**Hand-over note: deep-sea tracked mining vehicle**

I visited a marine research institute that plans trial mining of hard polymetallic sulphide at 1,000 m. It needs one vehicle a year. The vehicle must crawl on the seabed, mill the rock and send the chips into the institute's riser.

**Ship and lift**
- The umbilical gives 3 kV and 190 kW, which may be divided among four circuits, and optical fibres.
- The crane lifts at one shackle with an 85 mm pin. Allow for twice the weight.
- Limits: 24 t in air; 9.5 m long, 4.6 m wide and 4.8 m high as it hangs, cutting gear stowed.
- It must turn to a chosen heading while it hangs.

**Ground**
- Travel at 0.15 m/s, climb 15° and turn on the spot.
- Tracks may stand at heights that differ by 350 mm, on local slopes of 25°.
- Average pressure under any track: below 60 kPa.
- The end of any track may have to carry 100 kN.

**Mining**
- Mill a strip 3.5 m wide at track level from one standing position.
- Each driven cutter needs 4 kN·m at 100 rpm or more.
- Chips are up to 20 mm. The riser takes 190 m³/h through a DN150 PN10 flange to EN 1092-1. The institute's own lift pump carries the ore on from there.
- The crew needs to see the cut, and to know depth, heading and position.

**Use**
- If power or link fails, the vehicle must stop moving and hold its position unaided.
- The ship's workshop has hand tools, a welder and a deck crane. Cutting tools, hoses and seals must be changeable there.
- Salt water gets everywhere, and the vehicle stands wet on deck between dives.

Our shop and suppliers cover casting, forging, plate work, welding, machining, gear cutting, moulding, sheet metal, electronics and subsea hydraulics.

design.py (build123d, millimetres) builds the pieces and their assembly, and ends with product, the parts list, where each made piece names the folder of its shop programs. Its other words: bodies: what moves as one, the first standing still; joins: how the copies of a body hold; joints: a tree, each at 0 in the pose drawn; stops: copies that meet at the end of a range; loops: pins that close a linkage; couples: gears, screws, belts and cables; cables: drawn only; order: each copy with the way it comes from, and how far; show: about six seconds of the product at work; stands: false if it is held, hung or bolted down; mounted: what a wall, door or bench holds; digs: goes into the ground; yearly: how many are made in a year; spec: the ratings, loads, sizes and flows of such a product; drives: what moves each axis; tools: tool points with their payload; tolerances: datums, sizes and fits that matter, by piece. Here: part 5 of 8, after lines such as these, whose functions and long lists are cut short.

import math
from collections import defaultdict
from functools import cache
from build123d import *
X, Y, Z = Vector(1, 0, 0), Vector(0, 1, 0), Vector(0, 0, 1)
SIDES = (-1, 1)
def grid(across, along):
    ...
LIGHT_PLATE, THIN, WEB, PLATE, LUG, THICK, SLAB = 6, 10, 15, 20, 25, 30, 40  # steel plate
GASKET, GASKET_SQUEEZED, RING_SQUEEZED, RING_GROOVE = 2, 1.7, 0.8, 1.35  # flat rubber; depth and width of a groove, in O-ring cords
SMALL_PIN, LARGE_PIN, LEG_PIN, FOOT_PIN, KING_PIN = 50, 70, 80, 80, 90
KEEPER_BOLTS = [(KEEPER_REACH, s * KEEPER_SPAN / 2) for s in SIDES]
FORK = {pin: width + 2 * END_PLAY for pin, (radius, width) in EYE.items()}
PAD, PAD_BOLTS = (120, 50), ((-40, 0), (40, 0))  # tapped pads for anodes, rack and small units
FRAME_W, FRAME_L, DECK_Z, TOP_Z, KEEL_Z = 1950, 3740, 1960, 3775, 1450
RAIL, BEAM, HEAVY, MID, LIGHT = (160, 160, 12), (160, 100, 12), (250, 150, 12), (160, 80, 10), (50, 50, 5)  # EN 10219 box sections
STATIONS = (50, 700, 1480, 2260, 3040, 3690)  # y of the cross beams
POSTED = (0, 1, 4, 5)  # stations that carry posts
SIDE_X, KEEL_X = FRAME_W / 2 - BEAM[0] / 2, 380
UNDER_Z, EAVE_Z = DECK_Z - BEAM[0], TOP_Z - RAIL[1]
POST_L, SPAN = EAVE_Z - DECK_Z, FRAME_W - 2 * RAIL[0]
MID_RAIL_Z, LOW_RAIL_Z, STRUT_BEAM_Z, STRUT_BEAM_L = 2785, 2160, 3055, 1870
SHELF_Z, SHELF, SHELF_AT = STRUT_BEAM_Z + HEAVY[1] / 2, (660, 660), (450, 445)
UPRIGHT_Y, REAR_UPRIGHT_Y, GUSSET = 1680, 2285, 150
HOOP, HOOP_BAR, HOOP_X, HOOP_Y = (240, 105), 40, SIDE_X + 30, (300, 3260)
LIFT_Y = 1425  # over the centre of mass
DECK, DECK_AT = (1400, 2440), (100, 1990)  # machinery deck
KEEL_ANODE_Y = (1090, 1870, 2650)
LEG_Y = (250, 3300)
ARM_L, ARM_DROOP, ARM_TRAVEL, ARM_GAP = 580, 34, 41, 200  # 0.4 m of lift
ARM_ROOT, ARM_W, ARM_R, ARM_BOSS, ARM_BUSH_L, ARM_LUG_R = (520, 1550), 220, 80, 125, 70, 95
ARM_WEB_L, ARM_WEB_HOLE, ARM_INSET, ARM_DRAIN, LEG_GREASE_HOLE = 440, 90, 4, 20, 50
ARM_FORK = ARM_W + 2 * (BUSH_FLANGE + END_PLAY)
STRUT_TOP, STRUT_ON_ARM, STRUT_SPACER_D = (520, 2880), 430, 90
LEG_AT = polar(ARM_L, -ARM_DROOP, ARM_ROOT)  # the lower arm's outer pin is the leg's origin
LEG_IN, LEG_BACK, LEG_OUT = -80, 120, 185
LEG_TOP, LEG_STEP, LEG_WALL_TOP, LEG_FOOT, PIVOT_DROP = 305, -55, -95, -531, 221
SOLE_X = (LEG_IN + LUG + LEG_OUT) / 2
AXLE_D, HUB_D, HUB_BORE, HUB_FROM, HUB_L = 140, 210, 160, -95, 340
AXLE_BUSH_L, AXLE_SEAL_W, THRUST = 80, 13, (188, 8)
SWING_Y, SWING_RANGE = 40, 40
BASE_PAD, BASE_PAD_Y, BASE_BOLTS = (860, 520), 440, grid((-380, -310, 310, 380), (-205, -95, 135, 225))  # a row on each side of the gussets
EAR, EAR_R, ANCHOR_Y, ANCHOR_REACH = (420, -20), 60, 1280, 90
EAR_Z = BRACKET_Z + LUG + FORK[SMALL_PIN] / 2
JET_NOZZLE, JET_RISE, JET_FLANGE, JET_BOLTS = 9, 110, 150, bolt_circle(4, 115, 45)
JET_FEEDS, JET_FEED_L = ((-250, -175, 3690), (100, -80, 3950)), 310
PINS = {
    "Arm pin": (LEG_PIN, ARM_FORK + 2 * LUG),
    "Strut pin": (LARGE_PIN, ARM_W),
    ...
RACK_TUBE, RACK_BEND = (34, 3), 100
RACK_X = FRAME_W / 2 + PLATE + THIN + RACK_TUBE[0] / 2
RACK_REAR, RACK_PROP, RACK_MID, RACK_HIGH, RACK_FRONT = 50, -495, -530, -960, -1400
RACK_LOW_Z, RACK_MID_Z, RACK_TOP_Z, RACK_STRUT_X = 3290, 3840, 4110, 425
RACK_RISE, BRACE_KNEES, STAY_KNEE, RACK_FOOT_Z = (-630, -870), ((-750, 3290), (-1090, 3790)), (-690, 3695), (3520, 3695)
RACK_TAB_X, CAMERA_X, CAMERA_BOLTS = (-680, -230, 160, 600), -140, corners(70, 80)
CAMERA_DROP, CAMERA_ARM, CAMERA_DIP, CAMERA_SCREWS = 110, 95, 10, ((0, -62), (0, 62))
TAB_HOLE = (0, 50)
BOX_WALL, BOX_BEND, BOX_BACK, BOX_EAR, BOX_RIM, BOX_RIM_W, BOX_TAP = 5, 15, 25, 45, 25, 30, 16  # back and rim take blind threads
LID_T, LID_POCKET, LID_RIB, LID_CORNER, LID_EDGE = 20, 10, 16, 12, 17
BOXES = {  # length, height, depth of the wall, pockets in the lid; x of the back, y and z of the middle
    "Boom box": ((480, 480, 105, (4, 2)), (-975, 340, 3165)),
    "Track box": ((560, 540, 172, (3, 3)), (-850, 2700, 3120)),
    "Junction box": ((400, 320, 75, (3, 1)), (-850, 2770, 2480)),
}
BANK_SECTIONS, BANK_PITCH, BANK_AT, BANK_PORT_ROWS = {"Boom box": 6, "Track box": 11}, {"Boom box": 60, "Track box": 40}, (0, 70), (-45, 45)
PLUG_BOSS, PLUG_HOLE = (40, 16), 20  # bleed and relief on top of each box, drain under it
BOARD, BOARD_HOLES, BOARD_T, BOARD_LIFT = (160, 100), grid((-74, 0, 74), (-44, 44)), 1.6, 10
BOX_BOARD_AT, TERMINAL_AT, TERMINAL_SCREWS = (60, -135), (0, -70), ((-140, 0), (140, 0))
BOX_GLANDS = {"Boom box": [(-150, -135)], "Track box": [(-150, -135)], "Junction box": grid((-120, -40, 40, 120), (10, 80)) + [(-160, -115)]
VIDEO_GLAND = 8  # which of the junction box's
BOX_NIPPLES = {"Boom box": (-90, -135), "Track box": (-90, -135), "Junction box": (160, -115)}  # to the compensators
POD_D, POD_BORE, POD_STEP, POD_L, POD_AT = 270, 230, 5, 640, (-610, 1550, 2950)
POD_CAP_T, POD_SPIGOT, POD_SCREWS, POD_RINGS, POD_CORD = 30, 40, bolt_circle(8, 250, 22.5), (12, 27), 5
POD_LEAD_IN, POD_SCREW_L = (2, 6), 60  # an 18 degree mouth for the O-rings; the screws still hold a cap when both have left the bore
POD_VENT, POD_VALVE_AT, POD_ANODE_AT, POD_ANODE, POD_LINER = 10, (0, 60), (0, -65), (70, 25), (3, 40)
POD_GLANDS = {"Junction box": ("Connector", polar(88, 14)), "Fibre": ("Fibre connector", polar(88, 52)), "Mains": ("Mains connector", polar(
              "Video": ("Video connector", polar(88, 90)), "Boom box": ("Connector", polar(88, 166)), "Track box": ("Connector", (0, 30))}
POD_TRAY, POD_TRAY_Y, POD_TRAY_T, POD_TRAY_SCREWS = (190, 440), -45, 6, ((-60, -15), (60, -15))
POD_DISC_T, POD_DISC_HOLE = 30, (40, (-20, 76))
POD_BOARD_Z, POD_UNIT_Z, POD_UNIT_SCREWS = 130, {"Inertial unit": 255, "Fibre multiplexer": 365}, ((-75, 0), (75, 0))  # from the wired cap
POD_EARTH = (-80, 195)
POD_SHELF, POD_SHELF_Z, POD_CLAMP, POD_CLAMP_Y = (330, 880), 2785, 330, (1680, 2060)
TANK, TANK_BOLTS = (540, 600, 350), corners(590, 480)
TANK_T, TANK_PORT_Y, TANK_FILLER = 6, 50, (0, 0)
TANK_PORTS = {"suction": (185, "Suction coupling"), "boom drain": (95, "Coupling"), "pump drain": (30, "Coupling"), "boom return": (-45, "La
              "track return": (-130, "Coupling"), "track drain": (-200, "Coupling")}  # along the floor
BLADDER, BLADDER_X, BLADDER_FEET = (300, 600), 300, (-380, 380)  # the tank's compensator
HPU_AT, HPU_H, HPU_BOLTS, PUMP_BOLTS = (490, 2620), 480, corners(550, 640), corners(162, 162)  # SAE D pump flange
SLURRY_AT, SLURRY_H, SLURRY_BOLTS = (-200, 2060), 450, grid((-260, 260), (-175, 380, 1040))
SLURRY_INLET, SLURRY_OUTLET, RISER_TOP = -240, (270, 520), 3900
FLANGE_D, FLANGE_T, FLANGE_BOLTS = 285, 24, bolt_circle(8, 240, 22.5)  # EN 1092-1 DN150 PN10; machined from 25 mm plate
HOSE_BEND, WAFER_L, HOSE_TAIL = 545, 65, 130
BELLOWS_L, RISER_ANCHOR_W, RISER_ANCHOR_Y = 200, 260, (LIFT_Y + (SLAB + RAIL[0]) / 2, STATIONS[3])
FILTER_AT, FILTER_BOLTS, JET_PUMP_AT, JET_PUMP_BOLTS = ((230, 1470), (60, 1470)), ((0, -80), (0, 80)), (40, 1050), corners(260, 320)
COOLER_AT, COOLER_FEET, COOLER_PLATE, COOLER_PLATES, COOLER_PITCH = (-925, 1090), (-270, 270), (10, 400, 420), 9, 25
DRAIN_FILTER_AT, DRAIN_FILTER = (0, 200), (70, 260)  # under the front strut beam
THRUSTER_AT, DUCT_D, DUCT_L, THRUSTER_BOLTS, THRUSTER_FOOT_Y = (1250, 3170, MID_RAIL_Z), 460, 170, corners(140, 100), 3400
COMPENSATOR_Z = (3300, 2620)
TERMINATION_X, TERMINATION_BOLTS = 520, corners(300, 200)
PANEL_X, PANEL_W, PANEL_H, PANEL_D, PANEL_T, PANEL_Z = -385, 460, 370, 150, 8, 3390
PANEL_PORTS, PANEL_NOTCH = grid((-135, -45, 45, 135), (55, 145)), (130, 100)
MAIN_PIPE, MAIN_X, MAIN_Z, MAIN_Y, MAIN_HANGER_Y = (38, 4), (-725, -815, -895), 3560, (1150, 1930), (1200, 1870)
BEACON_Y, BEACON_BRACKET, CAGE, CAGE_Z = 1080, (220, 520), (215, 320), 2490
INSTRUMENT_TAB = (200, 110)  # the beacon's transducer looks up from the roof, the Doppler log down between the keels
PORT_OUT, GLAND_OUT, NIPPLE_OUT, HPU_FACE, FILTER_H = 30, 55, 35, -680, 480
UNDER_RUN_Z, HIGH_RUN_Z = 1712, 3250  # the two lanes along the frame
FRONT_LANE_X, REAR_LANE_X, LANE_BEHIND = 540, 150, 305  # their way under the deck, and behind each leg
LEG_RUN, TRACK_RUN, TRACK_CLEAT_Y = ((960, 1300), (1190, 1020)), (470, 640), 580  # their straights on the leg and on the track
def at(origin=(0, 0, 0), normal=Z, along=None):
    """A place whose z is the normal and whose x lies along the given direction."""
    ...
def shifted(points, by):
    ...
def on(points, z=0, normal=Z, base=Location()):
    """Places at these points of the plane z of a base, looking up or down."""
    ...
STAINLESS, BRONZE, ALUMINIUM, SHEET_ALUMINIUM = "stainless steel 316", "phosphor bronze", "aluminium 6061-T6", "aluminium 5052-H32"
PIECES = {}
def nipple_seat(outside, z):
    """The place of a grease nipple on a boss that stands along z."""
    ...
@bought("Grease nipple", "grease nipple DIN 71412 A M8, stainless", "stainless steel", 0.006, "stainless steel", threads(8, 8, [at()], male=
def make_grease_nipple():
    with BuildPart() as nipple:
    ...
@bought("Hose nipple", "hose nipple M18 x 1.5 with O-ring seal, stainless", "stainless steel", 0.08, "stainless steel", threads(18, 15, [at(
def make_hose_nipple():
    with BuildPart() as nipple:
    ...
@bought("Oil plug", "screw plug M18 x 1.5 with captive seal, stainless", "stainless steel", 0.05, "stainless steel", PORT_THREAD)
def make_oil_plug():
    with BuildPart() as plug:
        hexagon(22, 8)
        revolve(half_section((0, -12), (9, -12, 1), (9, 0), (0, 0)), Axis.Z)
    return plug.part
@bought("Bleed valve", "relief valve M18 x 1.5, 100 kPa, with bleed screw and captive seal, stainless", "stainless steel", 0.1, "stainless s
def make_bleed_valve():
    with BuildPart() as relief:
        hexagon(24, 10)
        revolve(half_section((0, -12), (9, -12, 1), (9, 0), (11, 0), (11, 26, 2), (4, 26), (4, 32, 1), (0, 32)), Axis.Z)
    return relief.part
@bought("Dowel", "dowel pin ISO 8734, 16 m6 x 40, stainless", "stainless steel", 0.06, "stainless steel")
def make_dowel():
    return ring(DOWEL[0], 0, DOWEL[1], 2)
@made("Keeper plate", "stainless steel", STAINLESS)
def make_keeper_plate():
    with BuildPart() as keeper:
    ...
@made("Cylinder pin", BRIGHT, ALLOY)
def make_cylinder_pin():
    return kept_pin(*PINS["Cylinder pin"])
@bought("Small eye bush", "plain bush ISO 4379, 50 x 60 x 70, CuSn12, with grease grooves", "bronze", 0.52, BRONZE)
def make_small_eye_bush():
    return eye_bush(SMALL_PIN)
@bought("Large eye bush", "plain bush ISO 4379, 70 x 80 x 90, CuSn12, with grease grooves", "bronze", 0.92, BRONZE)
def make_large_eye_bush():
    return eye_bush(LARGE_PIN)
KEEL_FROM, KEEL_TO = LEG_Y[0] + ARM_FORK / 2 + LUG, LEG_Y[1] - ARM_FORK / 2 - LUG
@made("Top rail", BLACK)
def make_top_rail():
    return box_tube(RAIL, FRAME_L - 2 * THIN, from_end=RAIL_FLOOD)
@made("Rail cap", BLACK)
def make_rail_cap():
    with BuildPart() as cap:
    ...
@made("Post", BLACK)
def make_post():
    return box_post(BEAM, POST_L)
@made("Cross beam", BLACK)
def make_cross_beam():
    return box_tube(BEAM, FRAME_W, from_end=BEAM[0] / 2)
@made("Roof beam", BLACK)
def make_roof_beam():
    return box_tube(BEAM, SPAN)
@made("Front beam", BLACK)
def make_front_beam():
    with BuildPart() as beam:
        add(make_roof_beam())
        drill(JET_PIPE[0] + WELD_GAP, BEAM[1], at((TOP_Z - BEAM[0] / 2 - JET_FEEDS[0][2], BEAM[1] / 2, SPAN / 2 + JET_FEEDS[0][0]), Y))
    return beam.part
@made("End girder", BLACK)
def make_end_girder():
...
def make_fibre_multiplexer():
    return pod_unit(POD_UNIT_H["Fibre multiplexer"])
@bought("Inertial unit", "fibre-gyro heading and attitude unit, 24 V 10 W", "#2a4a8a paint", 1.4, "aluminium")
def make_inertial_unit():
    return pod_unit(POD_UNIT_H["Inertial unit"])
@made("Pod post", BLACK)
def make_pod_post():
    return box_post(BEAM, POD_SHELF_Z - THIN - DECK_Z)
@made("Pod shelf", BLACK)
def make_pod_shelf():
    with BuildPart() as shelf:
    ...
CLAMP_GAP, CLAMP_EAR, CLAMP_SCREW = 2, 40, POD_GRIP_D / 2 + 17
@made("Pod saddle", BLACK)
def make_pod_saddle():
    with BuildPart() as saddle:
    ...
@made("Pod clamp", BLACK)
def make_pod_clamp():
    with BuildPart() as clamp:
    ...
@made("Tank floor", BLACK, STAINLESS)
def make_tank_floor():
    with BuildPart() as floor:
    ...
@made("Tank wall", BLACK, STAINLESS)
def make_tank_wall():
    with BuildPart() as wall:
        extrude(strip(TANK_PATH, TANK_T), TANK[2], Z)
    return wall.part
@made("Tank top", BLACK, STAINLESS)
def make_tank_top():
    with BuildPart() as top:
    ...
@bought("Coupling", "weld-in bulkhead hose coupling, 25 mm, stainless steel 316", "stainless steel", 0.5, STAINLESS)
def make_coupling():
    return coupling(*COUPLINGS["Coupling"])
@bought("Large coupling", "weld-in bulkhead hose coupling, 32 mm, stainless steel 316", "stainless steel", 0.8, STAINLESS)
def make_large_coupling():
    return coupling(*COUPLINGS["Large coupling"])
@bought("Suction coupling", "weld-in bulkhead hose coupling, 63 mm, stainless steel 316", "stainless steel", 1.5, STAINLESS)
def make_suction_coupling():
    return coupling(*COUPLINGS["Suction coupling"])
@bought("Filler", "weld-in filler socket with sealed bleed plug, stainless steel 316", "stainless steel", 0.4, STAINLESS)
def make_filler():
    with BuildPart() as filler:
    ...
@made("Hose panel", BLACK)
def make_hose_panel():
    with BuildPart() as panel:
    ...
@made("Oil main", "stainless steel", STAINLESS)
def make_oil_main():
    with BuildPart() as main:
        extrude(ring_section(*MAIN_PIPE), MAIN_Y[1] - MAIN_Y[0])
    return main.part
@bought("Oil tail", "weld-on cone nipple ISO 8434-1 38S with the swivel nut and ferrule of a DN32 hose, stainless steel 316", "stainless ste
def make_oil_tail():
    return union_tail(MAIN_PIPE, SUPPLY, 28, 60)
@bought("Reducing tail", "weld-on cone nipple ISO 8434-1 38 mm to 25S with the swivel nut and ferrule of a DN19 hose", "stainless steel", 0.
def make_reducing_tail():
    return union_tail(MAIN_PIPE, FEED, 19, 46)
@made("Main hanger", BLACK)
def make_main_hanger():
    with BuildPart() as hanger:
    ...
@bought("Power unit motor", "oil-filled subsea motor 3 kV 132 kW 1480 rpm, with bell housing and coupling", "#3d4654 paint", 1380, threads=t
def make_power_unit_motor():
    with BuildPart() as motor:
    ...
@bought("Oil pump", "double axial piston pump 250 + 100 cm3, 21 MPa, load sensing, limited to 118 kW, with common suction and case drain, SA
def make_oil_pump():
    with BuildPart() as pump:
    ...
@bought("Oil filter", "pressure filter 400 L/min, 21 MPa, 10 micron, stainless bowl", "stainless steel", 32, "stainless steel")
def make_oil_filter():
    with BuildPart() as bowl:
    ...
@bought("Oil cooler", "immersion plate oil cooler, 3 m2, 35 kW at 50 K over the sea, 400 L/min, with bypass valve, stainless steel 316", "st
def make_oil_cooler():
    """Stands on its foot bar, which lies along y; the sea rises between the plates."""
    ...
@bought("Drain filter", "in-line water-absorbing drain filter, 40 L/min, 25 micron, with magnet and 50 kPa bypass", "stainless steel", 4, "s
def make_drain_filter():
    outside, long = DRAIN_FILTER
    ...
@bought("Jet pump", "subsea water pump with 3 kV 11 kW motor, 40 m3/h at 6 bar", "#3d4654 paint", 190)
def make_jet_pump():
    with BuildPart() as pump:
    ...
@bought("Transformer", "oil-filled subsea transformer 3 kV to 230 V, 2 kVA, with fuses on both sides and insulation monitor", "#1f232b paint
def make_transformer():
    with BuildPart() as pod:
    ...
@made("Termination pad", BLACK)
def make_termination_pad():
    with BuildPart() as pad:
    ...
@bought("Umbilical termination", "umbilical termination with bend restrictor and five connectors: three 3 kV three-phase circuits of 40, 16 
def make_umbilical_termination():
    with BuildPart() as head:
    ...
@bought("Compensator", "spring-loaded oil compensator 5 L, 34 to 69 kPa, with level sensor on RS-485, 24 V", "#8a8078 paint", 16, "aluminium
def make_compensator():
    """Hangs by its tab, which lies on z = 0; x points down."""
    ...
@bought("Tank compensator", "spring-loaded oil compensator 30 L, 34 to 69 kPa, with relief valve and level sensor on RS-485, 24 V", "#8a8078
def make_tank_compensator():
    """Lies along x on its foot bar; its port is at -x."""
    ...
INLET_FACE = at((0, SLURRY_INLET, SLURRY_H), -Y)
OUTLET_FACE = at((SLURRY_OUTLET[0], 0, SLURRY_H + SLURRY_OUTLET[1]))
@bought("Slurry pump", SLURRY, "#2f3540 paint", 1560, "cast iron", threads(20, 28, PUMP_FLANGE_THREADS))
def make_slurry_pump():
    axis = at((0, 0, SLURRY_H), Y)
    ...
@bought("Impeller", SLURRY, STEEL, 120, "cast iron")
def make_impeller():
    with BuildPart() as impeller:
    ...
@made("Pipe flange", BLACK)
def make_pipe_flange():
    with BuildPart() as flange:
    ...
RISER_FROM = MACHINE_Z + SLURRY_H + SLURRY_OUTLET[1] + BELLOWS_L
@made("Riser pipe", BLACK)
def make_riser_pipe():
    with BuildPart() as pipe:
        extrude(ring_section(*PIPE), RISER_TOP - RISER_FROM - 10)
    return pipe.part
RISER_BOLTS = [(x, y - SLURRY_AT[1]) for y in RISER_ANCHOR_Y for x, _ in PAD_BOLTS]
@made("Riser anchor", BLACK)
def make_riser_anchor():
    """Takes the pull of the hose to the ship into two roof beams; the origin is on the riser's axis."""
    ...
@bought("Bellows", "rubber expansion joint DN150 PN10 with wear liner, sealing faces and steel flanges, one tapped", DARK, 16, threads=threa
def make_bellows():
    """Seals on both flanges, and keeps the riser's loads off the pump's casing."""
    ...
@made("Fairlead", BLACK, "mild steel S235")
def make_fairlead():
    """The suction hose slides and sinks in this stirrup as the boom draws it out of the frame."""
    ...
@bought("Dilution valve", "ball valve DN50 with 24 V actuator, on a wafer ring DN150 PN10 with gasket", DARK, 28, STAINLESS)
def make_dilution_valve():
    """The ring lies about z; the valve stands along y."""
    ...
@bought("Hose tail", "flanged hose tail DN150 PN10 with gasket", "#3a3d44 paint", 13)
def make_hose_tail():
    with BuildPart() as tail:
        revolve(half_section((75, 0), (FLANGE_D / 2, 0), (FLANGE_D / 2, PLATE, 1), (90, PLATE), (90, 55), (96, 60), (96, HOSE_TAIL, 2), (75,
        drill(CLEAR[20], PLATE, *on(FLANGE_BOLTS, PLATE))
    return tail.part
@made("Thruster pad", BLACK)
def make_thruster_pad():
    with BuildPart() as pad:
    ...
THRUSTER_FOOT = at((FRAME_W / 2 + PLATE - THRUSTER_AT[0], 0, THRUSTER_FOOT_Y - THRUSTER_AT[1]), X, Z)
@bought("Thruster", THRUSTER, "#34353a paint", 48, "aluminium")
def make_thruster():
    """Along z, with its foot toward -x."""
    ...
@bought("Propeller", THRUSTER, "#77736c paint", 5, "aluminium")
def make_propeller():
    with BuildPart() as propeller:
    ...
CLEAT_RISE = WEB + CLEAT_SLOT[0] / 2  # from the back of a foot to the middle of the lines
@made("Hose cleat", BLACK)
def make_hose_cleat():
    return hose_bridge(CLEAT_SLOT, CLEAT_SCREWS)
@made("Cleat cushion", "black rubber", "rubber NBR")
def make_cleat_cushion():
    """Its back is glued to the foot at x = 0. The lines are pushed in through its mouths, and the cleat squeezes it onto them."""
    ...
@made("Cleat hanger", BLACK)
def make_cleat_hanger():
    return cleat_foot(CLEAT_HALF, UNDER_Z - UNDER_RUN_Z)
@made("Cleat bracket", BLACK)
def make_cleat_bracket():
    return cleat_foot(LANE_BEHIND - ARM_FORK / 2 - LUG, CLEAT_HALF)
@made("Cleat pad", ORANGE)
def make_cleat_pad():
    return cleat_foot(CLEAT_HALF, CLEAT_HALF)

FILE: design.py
# ================================================================ where each copy sits, what holds it, and when it goes in
PLACES, BODIES = defaultdict(list), defaultdict(list, frame=[])
JOINS, JOINTS, LOOPS, COUPLES, STOPS, DRIVES, CABLES = [], [], [], [], [], [], []
LANDMARKS = {}  # places that hoses and cables reach
CLEAT_FEET = []


def side(x, thickness, s=1, y=0, z=0):
    """The place of a plate that is drawn in the side view and lies from x outward, on side s."""
    return at((min(s * x, s * (x + thickness)), y, z), X, Y)


def cross(y, thickness, s=1, x=0, z=0):
    """The place of a plate that is drawn in the front view and lies from y backward; s = -1 turns it round."""
    return at((s * x, y + thickness * (s > 0), z), -s * Y, s * X)


def turned(place, vector):
    return (place * Pos(vector)).position - place.position

class Group:
    """What is built aside as one: its copies, in the order in which they go in."""

    def __init__(self, name, body, base=Location()):
        self.name, self.body, self.base, self.steps = name, body, base, []

    def point(self, *point):
        return (self.base * Pos(*point)).position

    def copy(self, piece, place, body=None):
        PLACES[piece].append(self.base * place)
        name = f"{piece}-{len(PLACES[piece])}"
        BODIES[body or self.body].append(name)
        return name

    def step(self, copies, way, travel=300):
        """way: the direction from which they come, or a list of moves outward from their place."""
        if not self.steps:
            self.steps.append({"put": copies})
        elif isinstance(way, list):
            self.steps.append({"put": copies, "path": [list(turned(self.base, move)) for move in way]})
        else:
            self.steps.append({"put": copies, "from": list(turned(self.base, way).normalized()), "travel": travel})

    def put(self, piece, place, way=None, travel=300, body=None, **joins):
        """One copy, which comes along its own z unless told otherwise; weld=, press= and so on name what it is joined to."""
        name = self.copy(piece, place, body)
        self.step([name], turned(place, Z) if way is None else way, travel)
        for kind, others in joins.items():
            JOINS.extend([name, other, kind] for other in ([others] if isinstance(others, str) else others))
        return name

    def put_all(self, piece, places, travel=300, body=None, aside=None, then=()):
        """Copies that go in together along their z; aside: they come round what stands over them, half from each side."""
        way, middle = turned(places[0], Z), sum((place.position for place in places), Vector()) / len(places)
        if aside is None:
            return self.step([self.copy(piece, place, body) for place in places], [way * travel, *then] if then else way, travel)
        for s in SIDES:
            self.put_all(piece, [place for place in places if s * (place.position - middle).dot(aside) > 0], travel, body, then=[aside * s, *then])

    def take(self, group, way=Z, travel=1000):
        self.steps.append({"group": group.name, "steps": group.steps})
        first = len(self.steps) == 1
        self.step(["@" + group.name], way, travel)
        if first:
            self.steps[-1] = {"put": ["@" + group.name]}

    def bolt(self, size, length, places, body=None, socket=False, clear=30, **way_out):
        """Bolts and screws are A4-80, and go in with thread locker."""
        piece = f"{'Screw' if socket else 'Bolt'} M{size}x{length}"
        PIECES[piece] = {"bought": f"{'ISO4762' if socket else 'ISO4017'} M{size}x{length}", "finish": "stainless steel", "material": STAINLESS}
        self.put_all(piece, places, length + clear, body, **way_out)

    def pin(self, piece, centre, axis, keeper, body=None, then=None):
        """A pin about that centre, pushed in against the axis, with its keeper plate and two bolts."""
        (diameter, grip), place = PINS[piece], at(centre, axis, keeper)
        name = self.put(piece, place * Pos(0, 0, -grip / 2), travel=grip + 40, body=body)
        seat = place * Pos(diameter / 2, 0, grip / 2)
        self.put("Keeper plate", seat, [turned(place, 9 * X), *(then or [turned(place, 60 * Z)])], body=body)
        self.bolt(10, 25, on(KEEPER_BOLTS, THIN, base=seat), body)
        return name

    def bushes(self, piece, seat, place, outside, length):
        """Two flanged bushes, pressed into the ends of a boss that stands on that place, and its grease nipple."""
        for end in (place * Pos(0, 0, length), place * Rot(180, 0, 0)):
            self.put(piece, end, travel=120, press=seat)
        self.put("Grease nipple", place * nipple_seat(outside, length / 2), travel=20)

    def cleat_foot(self, piece, middle, facing, across, seat, then=()):
        """Welded on behind the middle of the track lines, which lie side by side across it; then: the rest of the way out from there."""
        place = at(Vector(middle) - facing * CLEAT_RISE, facing, across.cross(facing))
        foot = self.put(piece, place, [facing * 100, *then], weld=seat)
        CLEAT_FEET.append((foot, self.base * place, self.body, [turned(self.base, move) for move in then]))

    def hinge(self, name, on_body, moves, centre, axis, **more):
        JOINTS.append({"name": name, "type": "hinge", "on": on_body, "moves": moves, "at": list(self.point(centre)), "axis": list(turned(self.base, axis)), **more})

    def ram(self, kind, ram, name, base, eye, axis, fixed, moving, way, travel=600):
        """A cylinder between two bodies: its barrel swings on the first, its rod slides, and its eye closes the loop on the second."""
        along, length = (eye - base).normalized(), (eye - base).length
        unit = Group(f"{name} cylinder", self.body, self.base)
        ends = {"barrel": at(base, along, axis), "rod": at(eye, along, axis)}
        barrel, piston = (unit.copy(f"{kind} {part}", place, f"{name} {part}") for part, place in ends.items())
        unit.step([barrel, piston], way)
        for (part, place), seat, nipple in zip(ends.items(), (barrel, piston), ram.nipples):
            unit.put("Small eye bush" if ram.pin == SMALL_PIN else "Large eye bush", place * at(normal=X), travel=120, body=f"{name} {part}", press=seat)
            unit.put("Grease nipple", place * nipple, travel=20, body=f"{name} {part}")
        self.take(unit, way, travel)
        self.hinge(f"{name} barrel", fixed, f"{name} barrel", base, axis)
        JOINTS.append({"name": f"{name} stroke", "type": "slide", "on": f"{name} barrel", "moves": f"{name} rod", "at": list(self.point(eye)),
                       "axis": list(turned(self.base, along)), "range": [ram.closed - length, ram.open - length]})
        LOOPS.append({"between": [f"{name} rod", moving], "at": list(self.point(eye)), "axis": list(turned(self.base, axis))})
        LANDMARKS[name] = self.base * at(base, along, axis)
        return [barrel, piston]


def drive(joint, by, rated, peak, speed, brake):
    # Only the travel drives have a true brake; a cylinder holds on its counterbalance valves, the camera on its worms
    DRIVES.append({"joint": joint, "by": by, "rated": rated, "peak": peak, "speed": speed, "brake": brake})


def box_place(name):
    return at(BOXES[name][1], -X, -Y)


def weld_frame():
    frame = Group("main frame", "frame")
    keel_z, deck_z, eave_z = KEEL_Z + BEAM[0] / 2, UNDER_Z + BEAM[0] / 2, EAVE_Z + RAIL[1] / 2
    starts = [y + BEAM[1] / 2 for y in STATIONS]

    def lengthwise(x, y, z):
        return at((x, y, z), Y, -Z)

    def athwart(length, y, z, height=-Z):
        return at((-length / 2, y, z), X, height)

    # Underframe: two keels, tied together, carry the cross beams on short posts
    keels = {-1: frame.put("Keel", lengthwise(-KEEL_X, KEEL_FROM, keel_z))}
    ties = [frame.put("Keel tie", athwart(2 * KEEL_X - BEAM[1], y, keel_z), Z, weld=keels[-1]) for y in STATIONS[1:-1]]
    keels[1] = frame.put("Keel", lengthwise(KEEL_X, KEEL_FROM, keel_z), X, weld=ties)
    beams = {}
    for k in range(1, 5):
        posts = [frame.put("Keel post", at((s * KEEL_X, STATIONS[k], KEEL_Z + BEAM[0]), Z, s * Y), weld=keels[s]) for s in SIDES]
        beams[k] = frame.put("Cross beam", athwart(FRAME_W, STATIONS[k], deck_z), Z, weld=posts)
    girders = {}
    for k, s in grid((1, 2, 3), SIDES):
        girders[k, s], girders[k, 2 * s] = (frame.put("Mid girder", lengthwise(s * x, starts[k], deck_z), Z, weld=[beams[k], beams[k + 1]])
                                            for x in (KEEL_X, (FRAME_W - BEAM[1]) / 2))
    for k, inner, outer, way, leg_y in ((0, 1, 0, -1, LEG_Y[0]), (4, 4, 5, 1, LEG_Y[1])):
        ends = [frame.put("End girder", lengthwise(s * KEEL_X, starts[k], deck_z), Z, weld=beams[inner]) for s in SIDES]
        girders[k, -1], girders[k, 1] = ends
        beams[outer] = frame.put("Cross beam", athwart(FRAME_W, STATIONS[outer], deck_z), Z, weld=ends)
        near, far = (cross(leg_y - LUG / 2 + m * way * (ARM_FORK + LUG) / 2, LUG, z=KEEL_Z) for m in SIDES)
        bulkhead = frame.put("Arm bulkhead", near, -Z, 500, weld=ends + list(keels.values()))
        stubs = [frame.put("Keel stub", lengthwise(s * KEEL_X, leg_y - ARM_FORK / 2, keel_z), -Z, weld=bulkhead) for s in SIDES]
        frame.put("Arm bulkhead", far, -Z, 500, weld=ends + stubs)
    for s, y in grid(SIDES, KEEL_ANODE_Y):
        LANDMARKS["anode", s, y] = place = at((s * KEEL_X, y, KEEL_Z), -Z, Y)
        frame.put("Mounting pad", place, weld=keels[s])
    for s in SIDES:
        for k in (1, 2, 3):
            frame.cleat_foot("Cleat hanger", (s * FRONT_LANE_X, STATIONS[k], UNDER_RUN_Z), s * X, Z, beams[k])
        frame.cleat_foot("Cleat hanger", (s * REAR_LANE_X, STATIONS[4], UNDER_RUN_Z), -s * X, Z, beams[4], [-Y * 200, -Z * 600])
        frame.cleat_foot("Cleat hanger", (s * KEEL_X, LEG_Y[1] + LANE_BEHIND, UNDER_RUN_Z), Y, Z, girders[4, s])
    frame.put("Base pad", at((0, BASE_PAD_Y, DECK_Z)), weld=[girders[0, -1], girders[0, 1], beams[1]])
    deck = frame.put("Machinery deck", at((*DECK_AT, DECK_Z)), weld=[beams[2], beams[3], beams[4]])
    for s in SIDES:
        y = SWING_Y + ANCHOR_Y
        post = frame.put("Anchor post", at((s * EAR[0], y + ANCHOR_REACH + BEAM[1] / 2, MACHINE_Z)), weld=deck)
        for z in (EAR_Z - FORK[SMALL_PIN] / 2 - LUG, EAR_Z + FORK[SMALL_PIN] / 2):
            frame.put("Anchor lug", at((s * EAR[0], y, z)), -Y, weld=post)
    pod_posts = [frame.put("Pod post", at((POD_AT[0] - BEAM[0] / 2, STATIONS[k], DECK_Z)), weld=beams[k]) for k in (2, 3)]
    shelf = frame.put("Pod shelf", at((POD_AT[0], (STATIONS[2] + STATIONS[3]) / 2, POD_SHELF_Z - THIN)), weld=pod_posts)
    for y in POD_CLAMP_Y:
        frame.put("Pod saddle", cross(y, LUG, x=POD_AT[0], z=POD_AT[2]), Z, weld=shelf)

    # Posts, and the beams from which the struts push
    posts = {(k, s): frame.put("Post", at((s * SIDE_X, STATIONS[k], DECK_Z)), weld=beams[k]) for k, s in grid(POSTED, SIDES)}
    strut_beams = []
    for k, leg_y in zip((0, 4), LEG_Y):
        mid_rails = []
        for s in SIDES:
            mid_rails.append(frame.put("Mid rail", at((s * SIDE_X, starts[k], MID_RAIL_Z), Y, X), s * X, weld=[posts[k, s], posts[k + 1, s]]))
            if k:
                frame.put("Thruster pad", at((s * FRAME_W / 2, THRUSTER_FOOT_Y, MID_RAIL_Z), s * X, Y), weld=mid_rails[-1])
        yoke = Group(f"{'rear' if k else 'front'} strut beam", "frame")
        strut_beams.append(yoke.put("Strut beam", athwart(STRUT_BEAM_L, leg_y, STRUT_BEAM_Z, -Y)))
        for s, rail in zip(SIDES, mid_rails):
            yoke.put("Stool", side(SIDE_X - MID[0] / 2 - PLATE, PLATE, s, leg_y, STRUT_BEAM_Z), s * X, weld=[strut_beams[-1], rail])
            yoke.put("Strut beam cap", side(STRUT_BEAM_L / 2, THIN, s, leg_y, STRUT_BEAM_Z), s * X, weld=[strut_beams[-1], rail])
            pad = yoke.put("Strut pad", at((s * STRUT_TOP[0], leg_y, STRUT_BEAM_Z - HEAVY[1] / 2), -Z), weld=strut_beams[-1])
            for y in (-FORK[LARGE_PIN] / 2 - LUG, FORK[LARGE_PIN] / 2):
                yoke.put("Strut lug", cross(leg_y + y, LUG, s, *STRUT_TOP), -Z, weld=pad)
        frame.take(yoke)
    for x in BLADDER_FEET:
        frame.put("Mounting pad", at((BLADDER_X + x, LEG_Y[1], SHELF_Z)), weld=strut_beams[1])
    for y in COOLER_FEET:
        frame.put("Mounting pad", at((COOLER_AT[0], COOLER_AT[1] + y, DECK_Z), Z, Y), weld=girders[1, -2])
    LANDMARKS["drain filter"] = at((*DRAIN_FILTER_AT, STRUT_BEAM_Z - HEAVY[1] / 2 - PLATE), -Z, -X)
    frame.put("Mounting pad", LANDMARKS["drain filter"] * Pos(0, 0, -PLATE), weld=strut_beams[0])
    bearer = frame.put("Roof beam", athwart(SPAN, STATIONS[1], SHELF_Z - BEAM[0] / 2), Y, weld=[posts[1, s] for s in SIDES])
    for s in SIDES:
        frame.put("Shelf", at((s * SHELF_AT[0], SHELF_AT[1], SHELF_Z)), weld=[strut_beams[0], bearer])

    # Light uprights and the bars for the boxes
    edge, inner = (FRAME_W - LIGHT[0]) / 2, (SPAN + LIGHT[0]) / 2
    uprights = {}
    for s in SIDES:
        uprights[s] = [frame.put("Upright", at((s * x, y, DECK_Z)), weld=seat)
                       for x, y, seat in ((edge, UPRIGHT_Y, girders[2, 2 * s]), (edge, REAR_UPRIGHT_Y, beams[3]), (inner, REAR_UPRIGHT_Y, beams[3]))]
        frame.put("Low rail", lengthwise(s * edge, starts[3], LOW_RAIL_Z), s * X, weld=[uprights[s][1], posts[4, s]])
        for z in COMPENSATOR_Z:
            LANDMARKS["compensator", s, z] = place = at((s * edge, REAR_UPRIGHT_Y - LIGHT[1] / 2, z), -Y, -Z)
            frame.put("Mounting pad", place, weld=uprights[s][1])
    for name, ends in (("Boom box", [posts[0, -1], posts[1, -1]]), ("Track box", [uprights[-1][2], posts[4, -1]]), ("Junction box", [uprights[-1][2], posts[4, -1]])):
        for x, y in box_bolts(name)[:2]:
            frame.put(f"{name} bar", box_place(name) * Pos(BOXES[name][1][1] - BOX_BAYS[name], y, -LUG), weld=ends)

    # Roof
    rails = {}
    for s in SIDES:
        rails[s] = rail = frame.put("Top rail", lengthwise(s * SIDE_X, THIN, eave_z), Z, weld=[posts[k, s] for k in POSTED] + uprights[s])
        for y, way in ((THIN, -Y), (FRAME_L - THIN, Y)):
            frame.put("Rail cap", at((s * SIDE_X, y, eave_z), way), weld=rail)
        for y in HOOP_Y:
            hoop = frame.put("Lashing hoop", at((s * HOOP_X, y, TOP_Z)), weld=rail)
            for m in SIDES:
                frame.put("Hoop gusset", cross(y + (m * HOOP[0] - PLATE) / 2, PLATE, -s, HOOP_BAR / 2 - HOOP_X, TOP_Z), -s * X, 100, weld=[hoop, rail])
        for k, way in ((1, 1), (4, -1), (4, 1), (5, -1)):
            place = at((s * (FRAME_W / 2 - 35) - way * THIN / 2, STATIONS[k] + way * BEAM[1] / 2, EAVE_Z), way * X, way * Y)
            frame.put("Gusset", place, s * X, weld=[rail, posts[k, s]])
        for z, seat in zip(RACK_FOOT_Z, (posts[0, s], rail)):
            frame.put("Mounting pad", at((s * FRAME_W / 2, RACK_REAR, z), s * X, Y), weld=seat)
    mains = Group("oil mains", "frame")
    hangers = [mains.put("Main hanger", cross(MAIN_HANGER_Y[0], THIN, z=MAIN_Z), weld=rails[-1])]
    pipes = [mains.put("Oil main", at((x, MAIN_Y[0], MAIN_Z), Y), weld=hangers) for x in MAIN_X]
    mains.put("Main hanger", cross(MAIN_HANGER_Y[1], THIN, z=MAIN_Z), Y, weld=pipes + [rails[-1]])
    for (x, pipe), (y, way) in grid(zip(MAIN_X, pipes), list(zip(MAIN_Y, (-Y, Y)))):
        mains.put("Oil tail" if pipe == pipes[0] else "Reducing tail", at((x, y, MAIN_Z), way), weld=pipe)
    frame.take(mains, [X * 400, Z * 600])
    roof = [frame.put("Roof beam" if k else "Front beam", athwart(SPAN, STATIONS[k], eave_z), Z, weld=list(rails.values())) for k in (0, 1, 3, 4, 5)]
    eye = frame.put("Lifting eye", cross(LIFT_Y - SLAB / 2, SLAB, z=TOP_Z), Z, weld=list(rails.values()))
    girder = [frame.put("Lifting beam", athwart(SPAN, LIFT_Y + m * (SLAB + RAIL[0]) / 2, eave_z), Z, weld=[eye, *rails.values()]) for m in SIDES]
    frame.put("Termination pad", at((TERMINATION_X, LIFT_Y, TOP_Z)), weld=girder)
    for y, seat in zip(RISER_ANCHOR_Y, (girder[1], roof[2])):
        frame.put("Mounting pad", at((SLURRY_AT[0] + SLURRY_OUTLET[0], y, TOP_Z)), weld=seat)
    frame.put("Fairlead", at((0, STATIONS[0], EAVE_Z)), -Y, weld=roof[0])
    for s in SIDES:
        frame.put("Mounting pad", at((s * RACK_STRUT_X, 0, STAY_KNEE[1]), -Y), weld=roof[0])
    panel = frame.put("Hose panel", at((PANEL_X, -PANEL_D, PANEL_Z)), -Y, weld=roof[0])
    for x, z in PANEL_PORTS:
        frame.put("Coupling", at((PANEL_X + x, -PANEL_D, PANEL_Z + z), -Y), weld=panel)
    stand = frame.put("Jet feed stand", cross(STATIONS[0], THIN, 1, *JET_FEEDS[1][::2]), Z, weld=roof[0])
    for mouth, seats in zip(JET_FEEDS, ([panel, roof[0]], stand)):
        feed = frame.put("Jet feed", at(mouth, Y), -Y, 400, weld=seats)
        frame.put("Jet flange", at(mouth, -Y), weld=feed)
        frame.put("Water tail", at(mouth, Y) * Pos(0, 0, JET_FEED_L), weld=feed)
    LANDMARKS["beacon"] = side(FRAME_W / 2, PLATE, -1, BEACON_Y, TOP_Z + 10 - BEACON_BRACKET[1] / 2)
    frame.put("Beacon bracket", LANDMARKS["beacon"], -X, weld=rails[-1])
    LANDMARKS["cage"] = cross(STATIONS[5] - PLATE / 2, PLATE, -1, (FRAME_W + CAGE[0]) / 2, CAGE_Z)
    frame.put("Gauge cage", LANDMARKS["cage"], -X, weld=posts[5, -1])
    LANDMARKS["roof tab"] = at((0, STATIONS[4] + 15, TOP_Z + INSTRUMENT_TAB[1] / 2), Y, X)
    frame.put("Instrument tab", LANDMARKS["roof tab"], Z, weld=roof[3])
    LANDMARKS["keel tab"] = side(-THIN / 2, THIN, 1, STATIONS[2] + (BEAM[1] + INSTRUMENT_TAB[0]) / 2, keel_z)
    frame.put("Instrument tab", LANDMARKS["keel tab"], -Z, weld=ties[1])
    return frame


def weld_rack():
    rack = Group("rack", "frame")
    bars = [rack.put("Rack cross bar", at((-RACK_X, RACK_MID, RACK_MID_Z), X, Y))]
    spine = rack.put("Rack spine", at((0, RACK_MID, RACK_MID_Z), RACK_SLOPE, X), weld=bars)
    bars.append(rack.put("Rack cross bar", at((-RACK_X, RACK_HIGH, RACK_TOP_Z), X, Y), RACK_SLOPE, weld=spine))
    rims = {}
    for s, piece in zip(SIDES, ("Rack right side", "Rack left side")):
        x = s * RACK_STRUT_X
        strut = rack.put("Rack strut", at((x, RACK_FRONT, RACK_TOP_Z), Y, X), -Y, weld=bars[1])
        stay = rack.put("Rack stay", Pos(x, 0, 0), -STAY_WAY, weld=bars[1])
        rack.put("Rack foot", at((x, -PLATE, STAY_KNEE[1]), -Y), Y, weld=stay)
        rims[s] = rack.put(piece, Location(), s * X, 1100, weld=[strut, *bars, *rims.values()])
        x = s * RACK_X
        post = rack.put("Rack post", at((x, RACK_REAR, RACK_LOW_Z - 30)), Y, weld=rims[s])
        prop = rack.put("Rack prop", at((x, RACK_PROP, RACK_LOW_Z), Z, Y), -Z, weld=rims[s])
        rack.put("Rack brace", Pos(x, 0, 0), -Z, weld=[post, prop, rims[s]])
        for z in RACK_FOOT_Z:
            rack.put("Rack foot", at((s * (FRAME_W / 2 + PLATE), RACK_REAR, z), s * X, Y), -s * X, weld=post)
    for x in RACK_TAB_X:
        rack.put("Lamp tab", at((x, RACK_FRONT - RACK_TUBE[0] / 2, RACK_TOP_Z), -Y), weld=rims[1 if x > 0 else -1])
    rack.put("Camera plate", at((CAMERA_X, RACK_FRONT, RACK_TOP_Z - RACK_TUBE[0] / 2 - 6)), -Z, weld=rims[-1])
    return rack


def fit_rack(vehicle):
    vehicle.take(weld_rack(), -Y, 600)
    for s in SIDES:
        for z in RACK_FOOT_Z:
            vehicle.bolt(12, 25, on(PAD_BOLTS, THIN, base=at((s * (FRAME_W / 2 + PLATE), RACK_REAR, z), s * X, Y)))
        vehicle.bolt(12, 25, on(PAD_BOLTS, THIN, base=at((s * RACK_STRUT_X, -PLATE, STAY_KNEE[1]), -Y)))
    top = Vector(CAMERA_X, RACK_FRONT, RACK_TOP_Z - RACK_TUBE[0] / 2 - 6)
    tilt = at(top - CAMERA_DROP * Z) * Rot(CAMERA_DIP, 0, 0)
    unit = [vehicle.copy("Pan base", at(top)), vehicle.copy("Pan body", at(top), "camera pan"), vehicle.copy("Tilt shaft", tilt, "camera tilt")]
    vehicle.step(unit, -Z)
    vehicle.bolt(6, 16, on(CAMERA_BOLTS, 6, base=at(top)), socket=True)
    for s, piece in zip(SIDES, ("Rack camera", "Rack lamp")):
        LANDMARKS[piece] = foot = tilt * at((s * CAMERA_ARM, 0, 0), s * X, -Y)
        vehicle.put(piece, foot, body="camera tilt")
        vehicle.bolt(6, 16, on(CAMERA_SCREWS, 8, base=foot), "camera tilt", socket=True)
    vehicle.hinge("camera pan", "frame", "camera pan", top, Z, range=[-150, 150])
    vehicle.hinge("camera tilt", "camera pan", "camera tilt", tilt.position, -X, range=[CAMERA_DIP - 60, CAMERA_DIP + 60])
    drive("camera pan", unit[:2], 20, 30, 15, True)
    drive("camera tilt", unit[1:], 20, 30, 15, True)
    LANDMARKS["pan"] = at(top)
    fit_instrument(vehicle, "Sonar", at((RACK_TAB_X[1], RACK_FRONT - RACK_TUBE[0] / 2 - 6, RACK_TOP_Z + TAB_HOLE[1]), Z, -Y), 6)


def fit_instrument(group, piece, place, grip, way=None):
    LANDMARKS[piece] = group.base * place
    group.put(piece, place, turned(place, X) if way is None else way)
    group.bolt(10, 20 if grip < 8 else 25 if grip < 15 else 35, [place * at((-grip, 0, 0), -X)])


def build_box(name):
    (long, high, deep, pockets), place = BOXES[name][0], box_place(name)
    shell = Group(name.lower(), "frame", place)
    back = shell.put(f"{name} back", Location())
    halves, walls = [at((0, -s * high / 2, BOX_BACK), Z, s * X) for s in SIDES], []
    for half in halves:
        walls.append(shell.put(f"{name} wall", half, weld=[back, *walls]))
    shell.put(f"{name} rim", Pos(0, 0, BOX_BACK + deep), weld=walls)
    seats = [(half * port, wall) for half, wall in zip(halves, walls) for port in wall_ports(name)]
    for seat, wall in seats:
        shell.put("Plug boss", seat, travel=60, weld=wall)
    for k, (seat, wall) in enumerate(seats):
        shell.put("Oil plug" if k else "Bleed valve", seat * Pos(0, 0, PLUG_BOSS[1]), travel=60)
    glands = on(BOX_GLANDS[name], 0, -Z)
    if name == "Junction box":
        shell.put("Video connector", glands.pop(VIDEO_GLAND), travel=60)
    shell.put_all("Connector", glands, 60)
    shell.put("Hose nipple", at((*BOX_NIPPLES[name], 0), -Z), travel=60)
    if name in BANK_SECTIONS:
        bank = Pos(*BANK_AT, BOX_BACK)
        shell.put(f"{name} valves", bank)
        shell.bolt(8, 25, on(bank_bolts(name), 12, base=bank), socket=True)
        fit_board(shell, "Driver board", Pos(*BOX_BOARD_AT, BOX_BACK))
    else:
        rail = Pos(*TERMINAL_AT, BOX_BACK)
        shell.put("Terminal rail", rail)
        shell.bolt(6, 16, on(TERMINAL_SCREWS, 5, base=rail), socket=True)
    face = BOX_BACK + deep + BOX_RIM
    shell.put(f"{name} gasket", Pos(0, 0, face))
    shell.put(f"{name} lid", Pos(0, 0, face + GASKET_SQUEEZED))
    shell.bolt(8, 35, on(lid_screws(name), face + GASKET_SQUEEZED + LID_T), socket=True)
    return shell


def fit_board(group, piece, place):
    group.put_all("Board spacer", on(BOARD_HOLES, base=place), 20)
    group.put(piece, place * Pos(0, 0, BOARD_LIFT), travel=100)
    group.bolt(3, 6, on(BOARD_HOLES, BOARD_LIFT + BOARD_T, base=place), socket=True)


def build_pod():
    base = at(POD_AT, Y, -X)
    pod = Group("pod", "frame", base)
    tube = pod.put("Pod tube", Location())
    for y in POD_CLAMP_Y:
        LANDMARKS["liner", y] = pod.put("Pod liner", Pos(0, 0, y - POD_AT[1] + (LUG - POD_LINER[1]) / 2), travel=POD_L, glue=tube)
    for piece, end in (("Pod cap", at((0, 0, 0), -Z, -X)), ("Pod wired cap", Pos(0, 0, POD_L))):
        cap = Group(piece.lower(), "frame", base * end)
        cap.put(piece, Location())
        for z in POD_RINGS:
            cap.put("Pod O-ring", Pos(0, 0, -z), -Z, 60)
        cap.put("Pod anode", Pos(*POD_ANODE_AT, POD_CAP_T), travel=60)
        cap.bolt(8, 25, on([POD_ANODE_AT], POD_CAP_T + THIN), socket=True)
        if piece == "Pod cap":
            cap.put("Pod valve", Pos(*POD_VALVE_AT, POD_CAP_T), travel=60)
        else:
            for socket, centre in POD_GLANDS.values():
                cap.put(socket, Pos(*centre, POD_CAP_T), travel=60)
            cap.put("Pod tray", at((-POD_TRAY[0] / 2, POD_TRAY_Y, -POD_SPIGOT), X, -Z), -Z)
            cap.bolt(6, 16, on(POD_TRAY_SCREWS, -POD_SPIGOT - POD_TRAY_T, -Z), socket=True)
            top, far = POD_TRAY_Y + POD_TRAY_T, -POD_SPIGOT - POD_TRAY[1]
            cap.put("Tray disc", Pos(0, 0, far - POD_DISC_T), -Z)
            cap.bolt(6, 16, on(POD_TRAY_SCREWS, far + POD_TRAY_T), socket=True)
            cap.put("Power supply", at((0, 0, far - POD_DISC_T), -Z))
            cap.bolt(4, 10, on(POD_UNIT_SCREWS, far - POD_DISC_T - 4, -Z), socket=True)
            fit_board(cap, "Control board", at((0, top, -POD_SPIGOT - POD_BOARD_Z), Y, X))
            LANDMARKS[piece] = cap.base
            stud = at((POD_EARTH[0], top, -POD_SPIGOT - POD_EARTH[1]), Y, X)
            cap.put("Earth lug", stud, travel=30)
            cap.bolt(4, 6, [stud * Pos(0, 0, 1)], socket=True)
            for unit, z in POD_UNIT_Z.items():
                place = at((0, top, -POD_SPIGOT - z), Y, X)
                cap.put(unit, place)
                cap.bolt(4, 10, on(POD_UNIT_SCREWS, 4, base=place), socket=True)
        pod.take(cap, turned(end, Z), 700)
        pod.bolt(8, POD_SCREW_L, on(POD_SCREWS, POD_CAP_T, base=end), socket=True)
    return pod


def weld_tank(place):
    tank = Group("tank", "frame", place)
    floor = tank.put("Tank floor", Location())
    for x, piece in TANK_PORTS.values():
        tank.put(piece, at((x, TANK_PORT_Y, 0), -Z), weld=floor)
    walls = []
    for s in SIDES:
        walls.append(tank.put("Tank wall", at((0, -s * TANK[1] / 2, THIN), Z, s * X), weld=[floor, *walls]))
    top = tank.put("Tank top", Pos(0, 0, THIN + TANK[2]), weld=walls)
    tank.put("Filler", Pos(*TANK_FILLER, 2 * THIN + TANK[2]), weld=top)
    return tank

def fit_machinery(vehicle):
    tank, transformer = (Pos(s * SHELF_AT[0], SHELF_AT[1], SHELF_Z + PLATE) for s in SIDES)
    for mouth in JET_FEEDS:
        vehicle.put("Jet hose tail", at(mouth, -Y) * Pos(0, 0, WEB))
        vehicle.bolt(12, 30, on(JET_BOLTS, WEB + 15, base=at(mouth, -Y)))
    vehicle.take(weld_tank(tank), [Z * 45, X * 40, Y * 800, X * 2000])
    vehicle.put("Transformer", transformer, [Z * 25, Y * 800, X * 1100])
    for place in (tank, transformer):
        vehicle.bolt(12, 25, on(TANK_BOLTS, THIN, base=place))
    jet_pump = Pos(*JET_PUMP_AT, MACHINE_Z)
    vehicle.put("Jet pump", jet_pump, travel=600)
    vehicle.bolt(12, 50, on(JET_PUMP_BOLTS, 30, base=jet_pump))
    for point in FILTER_AT:
        vehicle.put("Oil filter", Pos(*point, MACHINE_Z), travel=600)
        vehicle.bolt(12, 35, on(shifted(FILTER_BOLTS, point), MACHINE_Z + 15))
    slurry = Pos(*SLURRY_AT, MACHINE_Z)
    shaft = slurry * at((0, 0, SLURRY_H), Y)
    pump = Group("slurry pump", "frame")
    unit = [pump.copy("Slurry pump", slurry), pump.copy("Impeller", shaft, "impeller")]
    pump.step(unit, Z)
    pump.put("Dilution valve", slurry * INLET_FACE)
    pump.put("Hose tail", slurry * INLET_FACE * Pos(0, 0, WAFER_L))
    pump.bolt(20, 110, on(FLANGE_BOLTS, WAFER_L + PLATE, base=slurry * INLET_FACE))
    vehicle.take(pump, Y, 2200)
    vehicle.bolt(20, 50, on(SLURRY_BOLTS, 30, base=slurry))
    vehicle.hinge("slurry pump", "frame", "impeller", shaft.position, -Y)
    drive("slurry pump", unit, 440, 900, 5880, False)
    cooler = Pos(*COOLER_AT, DECK_Z + PLATE)
    vehicle.put("Oil cooler", cooler, -X, 400)
    for y in COOLER_FEET:
        vehicle.bolt(12, 25, on(PAD_BOLTS, THIN, base=cooler * at((0, y, 0), Z, Y)))
    vehicle.put("Drain filter", LANDMARKS["drain filter"])
    vehicle.bolt(12, 25, on(PAD_BOLTS, THIN, base=LANDMARKS["drain filter"]))
    LANDMARKS.update(tank=tank, transformer=transformer, slurry=slurry, jet_pump=jet_pump, cooler=cooler)

    vehicle.put("Bellows", slurry * OUTLET_FACE, travel=1000)
    vehicle.bolt(20, 45, on(FLANGE_BOLTS, PLATE, base=slurry * OUTLET_FACE), aside=X * 200, then=[Z * 1200])
    riser = Group("riser", "frame", slurry * OUTLET_FACE * Pos(0, 0, BELLOWS_L))
    pipe = riser.put("Riser pipe", Pos(0, 0, 5))
    riser.put("Pipe flange", Location(), -Z, weld=pipe)
    anchor = Pos(0, 0, TOP_Z + PLATE - RISER_FROM)
    riser.put("Riser anchor", anchor, weld=pipe)
    riser.put("Pipe flange", Pos(0, 0, RISER_TOP - RISER_FROM - FLANGE_T), weld=pipe)
    vehicle.take(riser)
    vehicle.bolt(12, 35, on(RISER_BOLTS, PLATE, base=riser.base * anchor))
    vehicle.bolt(20, 45, on(FLANGE_BOLTS, FLANGE_T, base=riser.base), aside=X * 200, then=[Z * 1200])

    out_back = [Z * 330, Y * 2400]
    vehicle.take(build_pod(), out_back)
    for y in POD_CLAMP_Y:
        place = cross(y, LUG, x=POD_AT[0], z=POD_AT[2])
        vehicle.put("Pod clamp", place, out_back, clamp=LANDMARKS["liner", y])
        vehicle.bolt(10, 60, [place * at((s * CLAMP_SCREW, CLAMP_EAR, LUG / 2), Y) for s in SIDES], socket=True, then=out_back)
    for name in BOXES:
        vehicle.take(build_box(name), -X, 400)
        vehicle.bolt(12, 45, on(box_bolts(name), BOX_BACK, base=box_place(name)))
    for s, z in grid(SIDES, COMPENSATOR_Z):
        place = LANDMARKS["compensator", s, z] * Pos(0, 0, PLATE)
        vehicle.put("Compensator", place, s * X)
        vehicle.bolt(12, 25, on(PAD_BOLTS, THIN, base=place))
    LANDMARKS["bladder"] = place = Pos(BLADDER_X, LEG_Y[1], SHELF_Z + PLATE)
    vehicle.put("Tank compensator", place, Y, 700)
    vehicle.bolt(12, 25, on([point for x in BLADDER_FEET for point in shifted(PAD_BOLTS, (x, 0))], THIN, base=place))
    for s, y in grid(SIDES, KEEL_ANODE_Y):
        place = LANDMARKS["anode", s, y] * Pos(0, 0, PLATE)
        vehicle.put("Anode", place)
        vehicle.bolt(12, 30, on(PAD_BOLTS, 14, base=place))
    LANDMARKS["termination"] = place = Pos(TERMINATION_X, LIFT_Y, TOP_Z + LUG)
    vehicle.put("Umbilical termination", place)
    vehicle.bolt(16, 40, on(TERMINATION_BOLTS, 20, base=place))
    fit_instrument(vehicle, "Beacon", at((LANDMARKS["beacon"] * Pos(*BEACON_HOLE, PLATE)).position, Z, X), PLATE)
    fit_instrument(vehicle, "Depth gauge", at((LANDMARKS["cage"] * Pos(*CAGE_HOLE, 0)).position, Z, -Y), PLATE)
    for piece, tab, way in (("Beacon head", "roof tab", Y), ("Doppler log", "keel tab", [X * 20, -Z * 300])):
        fit_instrument(vehicle, piece, LANDMARKS[tab] * at((0, 0, THIN), Y, Z), THIN, way)
    for s, name in zip(SIDES, ("right thruster", "left thruster")):
        LANDMARKS[name] = place = at((s * THRUSTER_AT[0], *THRUSTER_AT[1:]), Y, s * X)
        unit = [vehicle.copy("Thruster", place), vehicle.copy("Propeller", place, name)]
        vehicle.step(unit, s * X)
        vehicle.bolt(12, 35, on(THRUSTER_BOLTS, 15, base=place * THRUSTER_FOOT))
        vehicle.hinge(name, "frame", name, place.position, Y)
        drive(name, unit, 130, 140, 7200, False)


def fit_power_unit(vehicle):
    """The pump lies above the swing cylinder's anchor, and draws forward off its motor."""
    power = Group("power unit", "frame", Pos(*HPU_AT, MACHINE_Z))
    face = at((0, HPU_FACE, HPU_H), -Y, X)
    power.put("Power unit motor", Location())
    power.put("Oil pump", face)
    power.bolt(20, 50, on(PUMP_BOLTS, 25, base=face), clear=5, aside=X * 200)
    vehicle.take(power, Y, 2700)
    vehicle.bolt(20, 50, on(HPU_BOLTS, 30, base=power.base))
    LANDMARKS.update(power=power.base, pump=power.base * face)


def weld_arm(name, base, s, lower):
    """base: at the inner pin, x along the arm, y up, z along the pins."""
    arm = Group(name, name, base)
    piece = "Lower arm plate" if lower else "Upper arm plate"
    plates = [arm.put(piece, Pos(0, 0, -ARM_W / 2))]
    skins = grid(["Lower arm cover"], SIDES) if lower else [("Upper arm web", -1)]
    webs = [arm.put(skin, at((ARM_L / 2, m * (ARM_R - ARM_INSET), 0), -m * Y, X), Z, weld=plates) for skin, m in skins]
    plates.append(arm.put(piece, Pos(0, 0, ARM_IN), weld=webs))
    nipples = (265, 25) if lower else (45, 135)
    places = [Pos(x, 0, -ARM_W / 2) * Rot(0, 0, toward) for x, toward in zip((0, ARM_L), nipples)]
    bosses = [arm.put("Arm boss", place, weld=plates + webs if lower else plates) for place in places]
    for seat, place in zip(bosses, places):
        arm.bushes("Arm bush", seat, place, ARM_BOSS, ARM_W)
    return arm


def weld_leg(name, y, s):
    leg = Group(name, name, Pos(s * LEG_AT[0], y, LEG_AT[1]))

    def outward(x, z=-PIVOT_DROP, way=1):
        return at((s * x, 0, z), way * s * X, way * s * Y)

    cheek = leg.put("Leg cheek", cross(-ARM_FORK / 2 - LUG, LUG, s))
    walls = [leg.put("Leg wall", outward(LEG_IN), Y, weld=cheek), leg.put("Leg back", outward(LEG_BACK - PLATE, 0), Y, weld=cheek),
             leg.put("Leg sole", at((s * SOLE_X, 0, LEG_FOOT)), Y, weld=cheek)]
    cheeks = [cheek, leg.put("Leg cheek", cross(ARM_FORK / 2, LUG, s), Y, weld=walls)]
    stop = leg.put("Stop plate", outward(LEG_OUT), weld=cheeks + walls[2:])
    place = outward(HUB_FROM) * Rot(0, 0, -90)
    hub = leg.put("Leg hub", place, travel=400, weld=[stop, walls[0]])
    high, low = (Vector(s * (x - LEG_AT[0]), LANE_BEHIND, z - LEG_AT[1]) for x, z in LEG_RUN)
    leg.cleat_foot("Cleat bracket", (high + low) / 2, (low - high).cross(s * Y).normalized(), Y, cheeks[1])
    leg.put("Grease nipple", place * HUB_NIPPLE)
    for end in (outward(HUB_FROM + HUB_L), outward(HUB_FROM, way=-1)):
        leg.put("Axle bush", end * Pos(0, 0, -AXLE_SEAL_W - 1 - AXLE_BUSH_L), travel=120, press=hub)
        leg.put("Axle seal", end * Pos(0, 0, -AXLE_SEAL_W - 0.5), travel=40, press=hub)
    return leg, stop
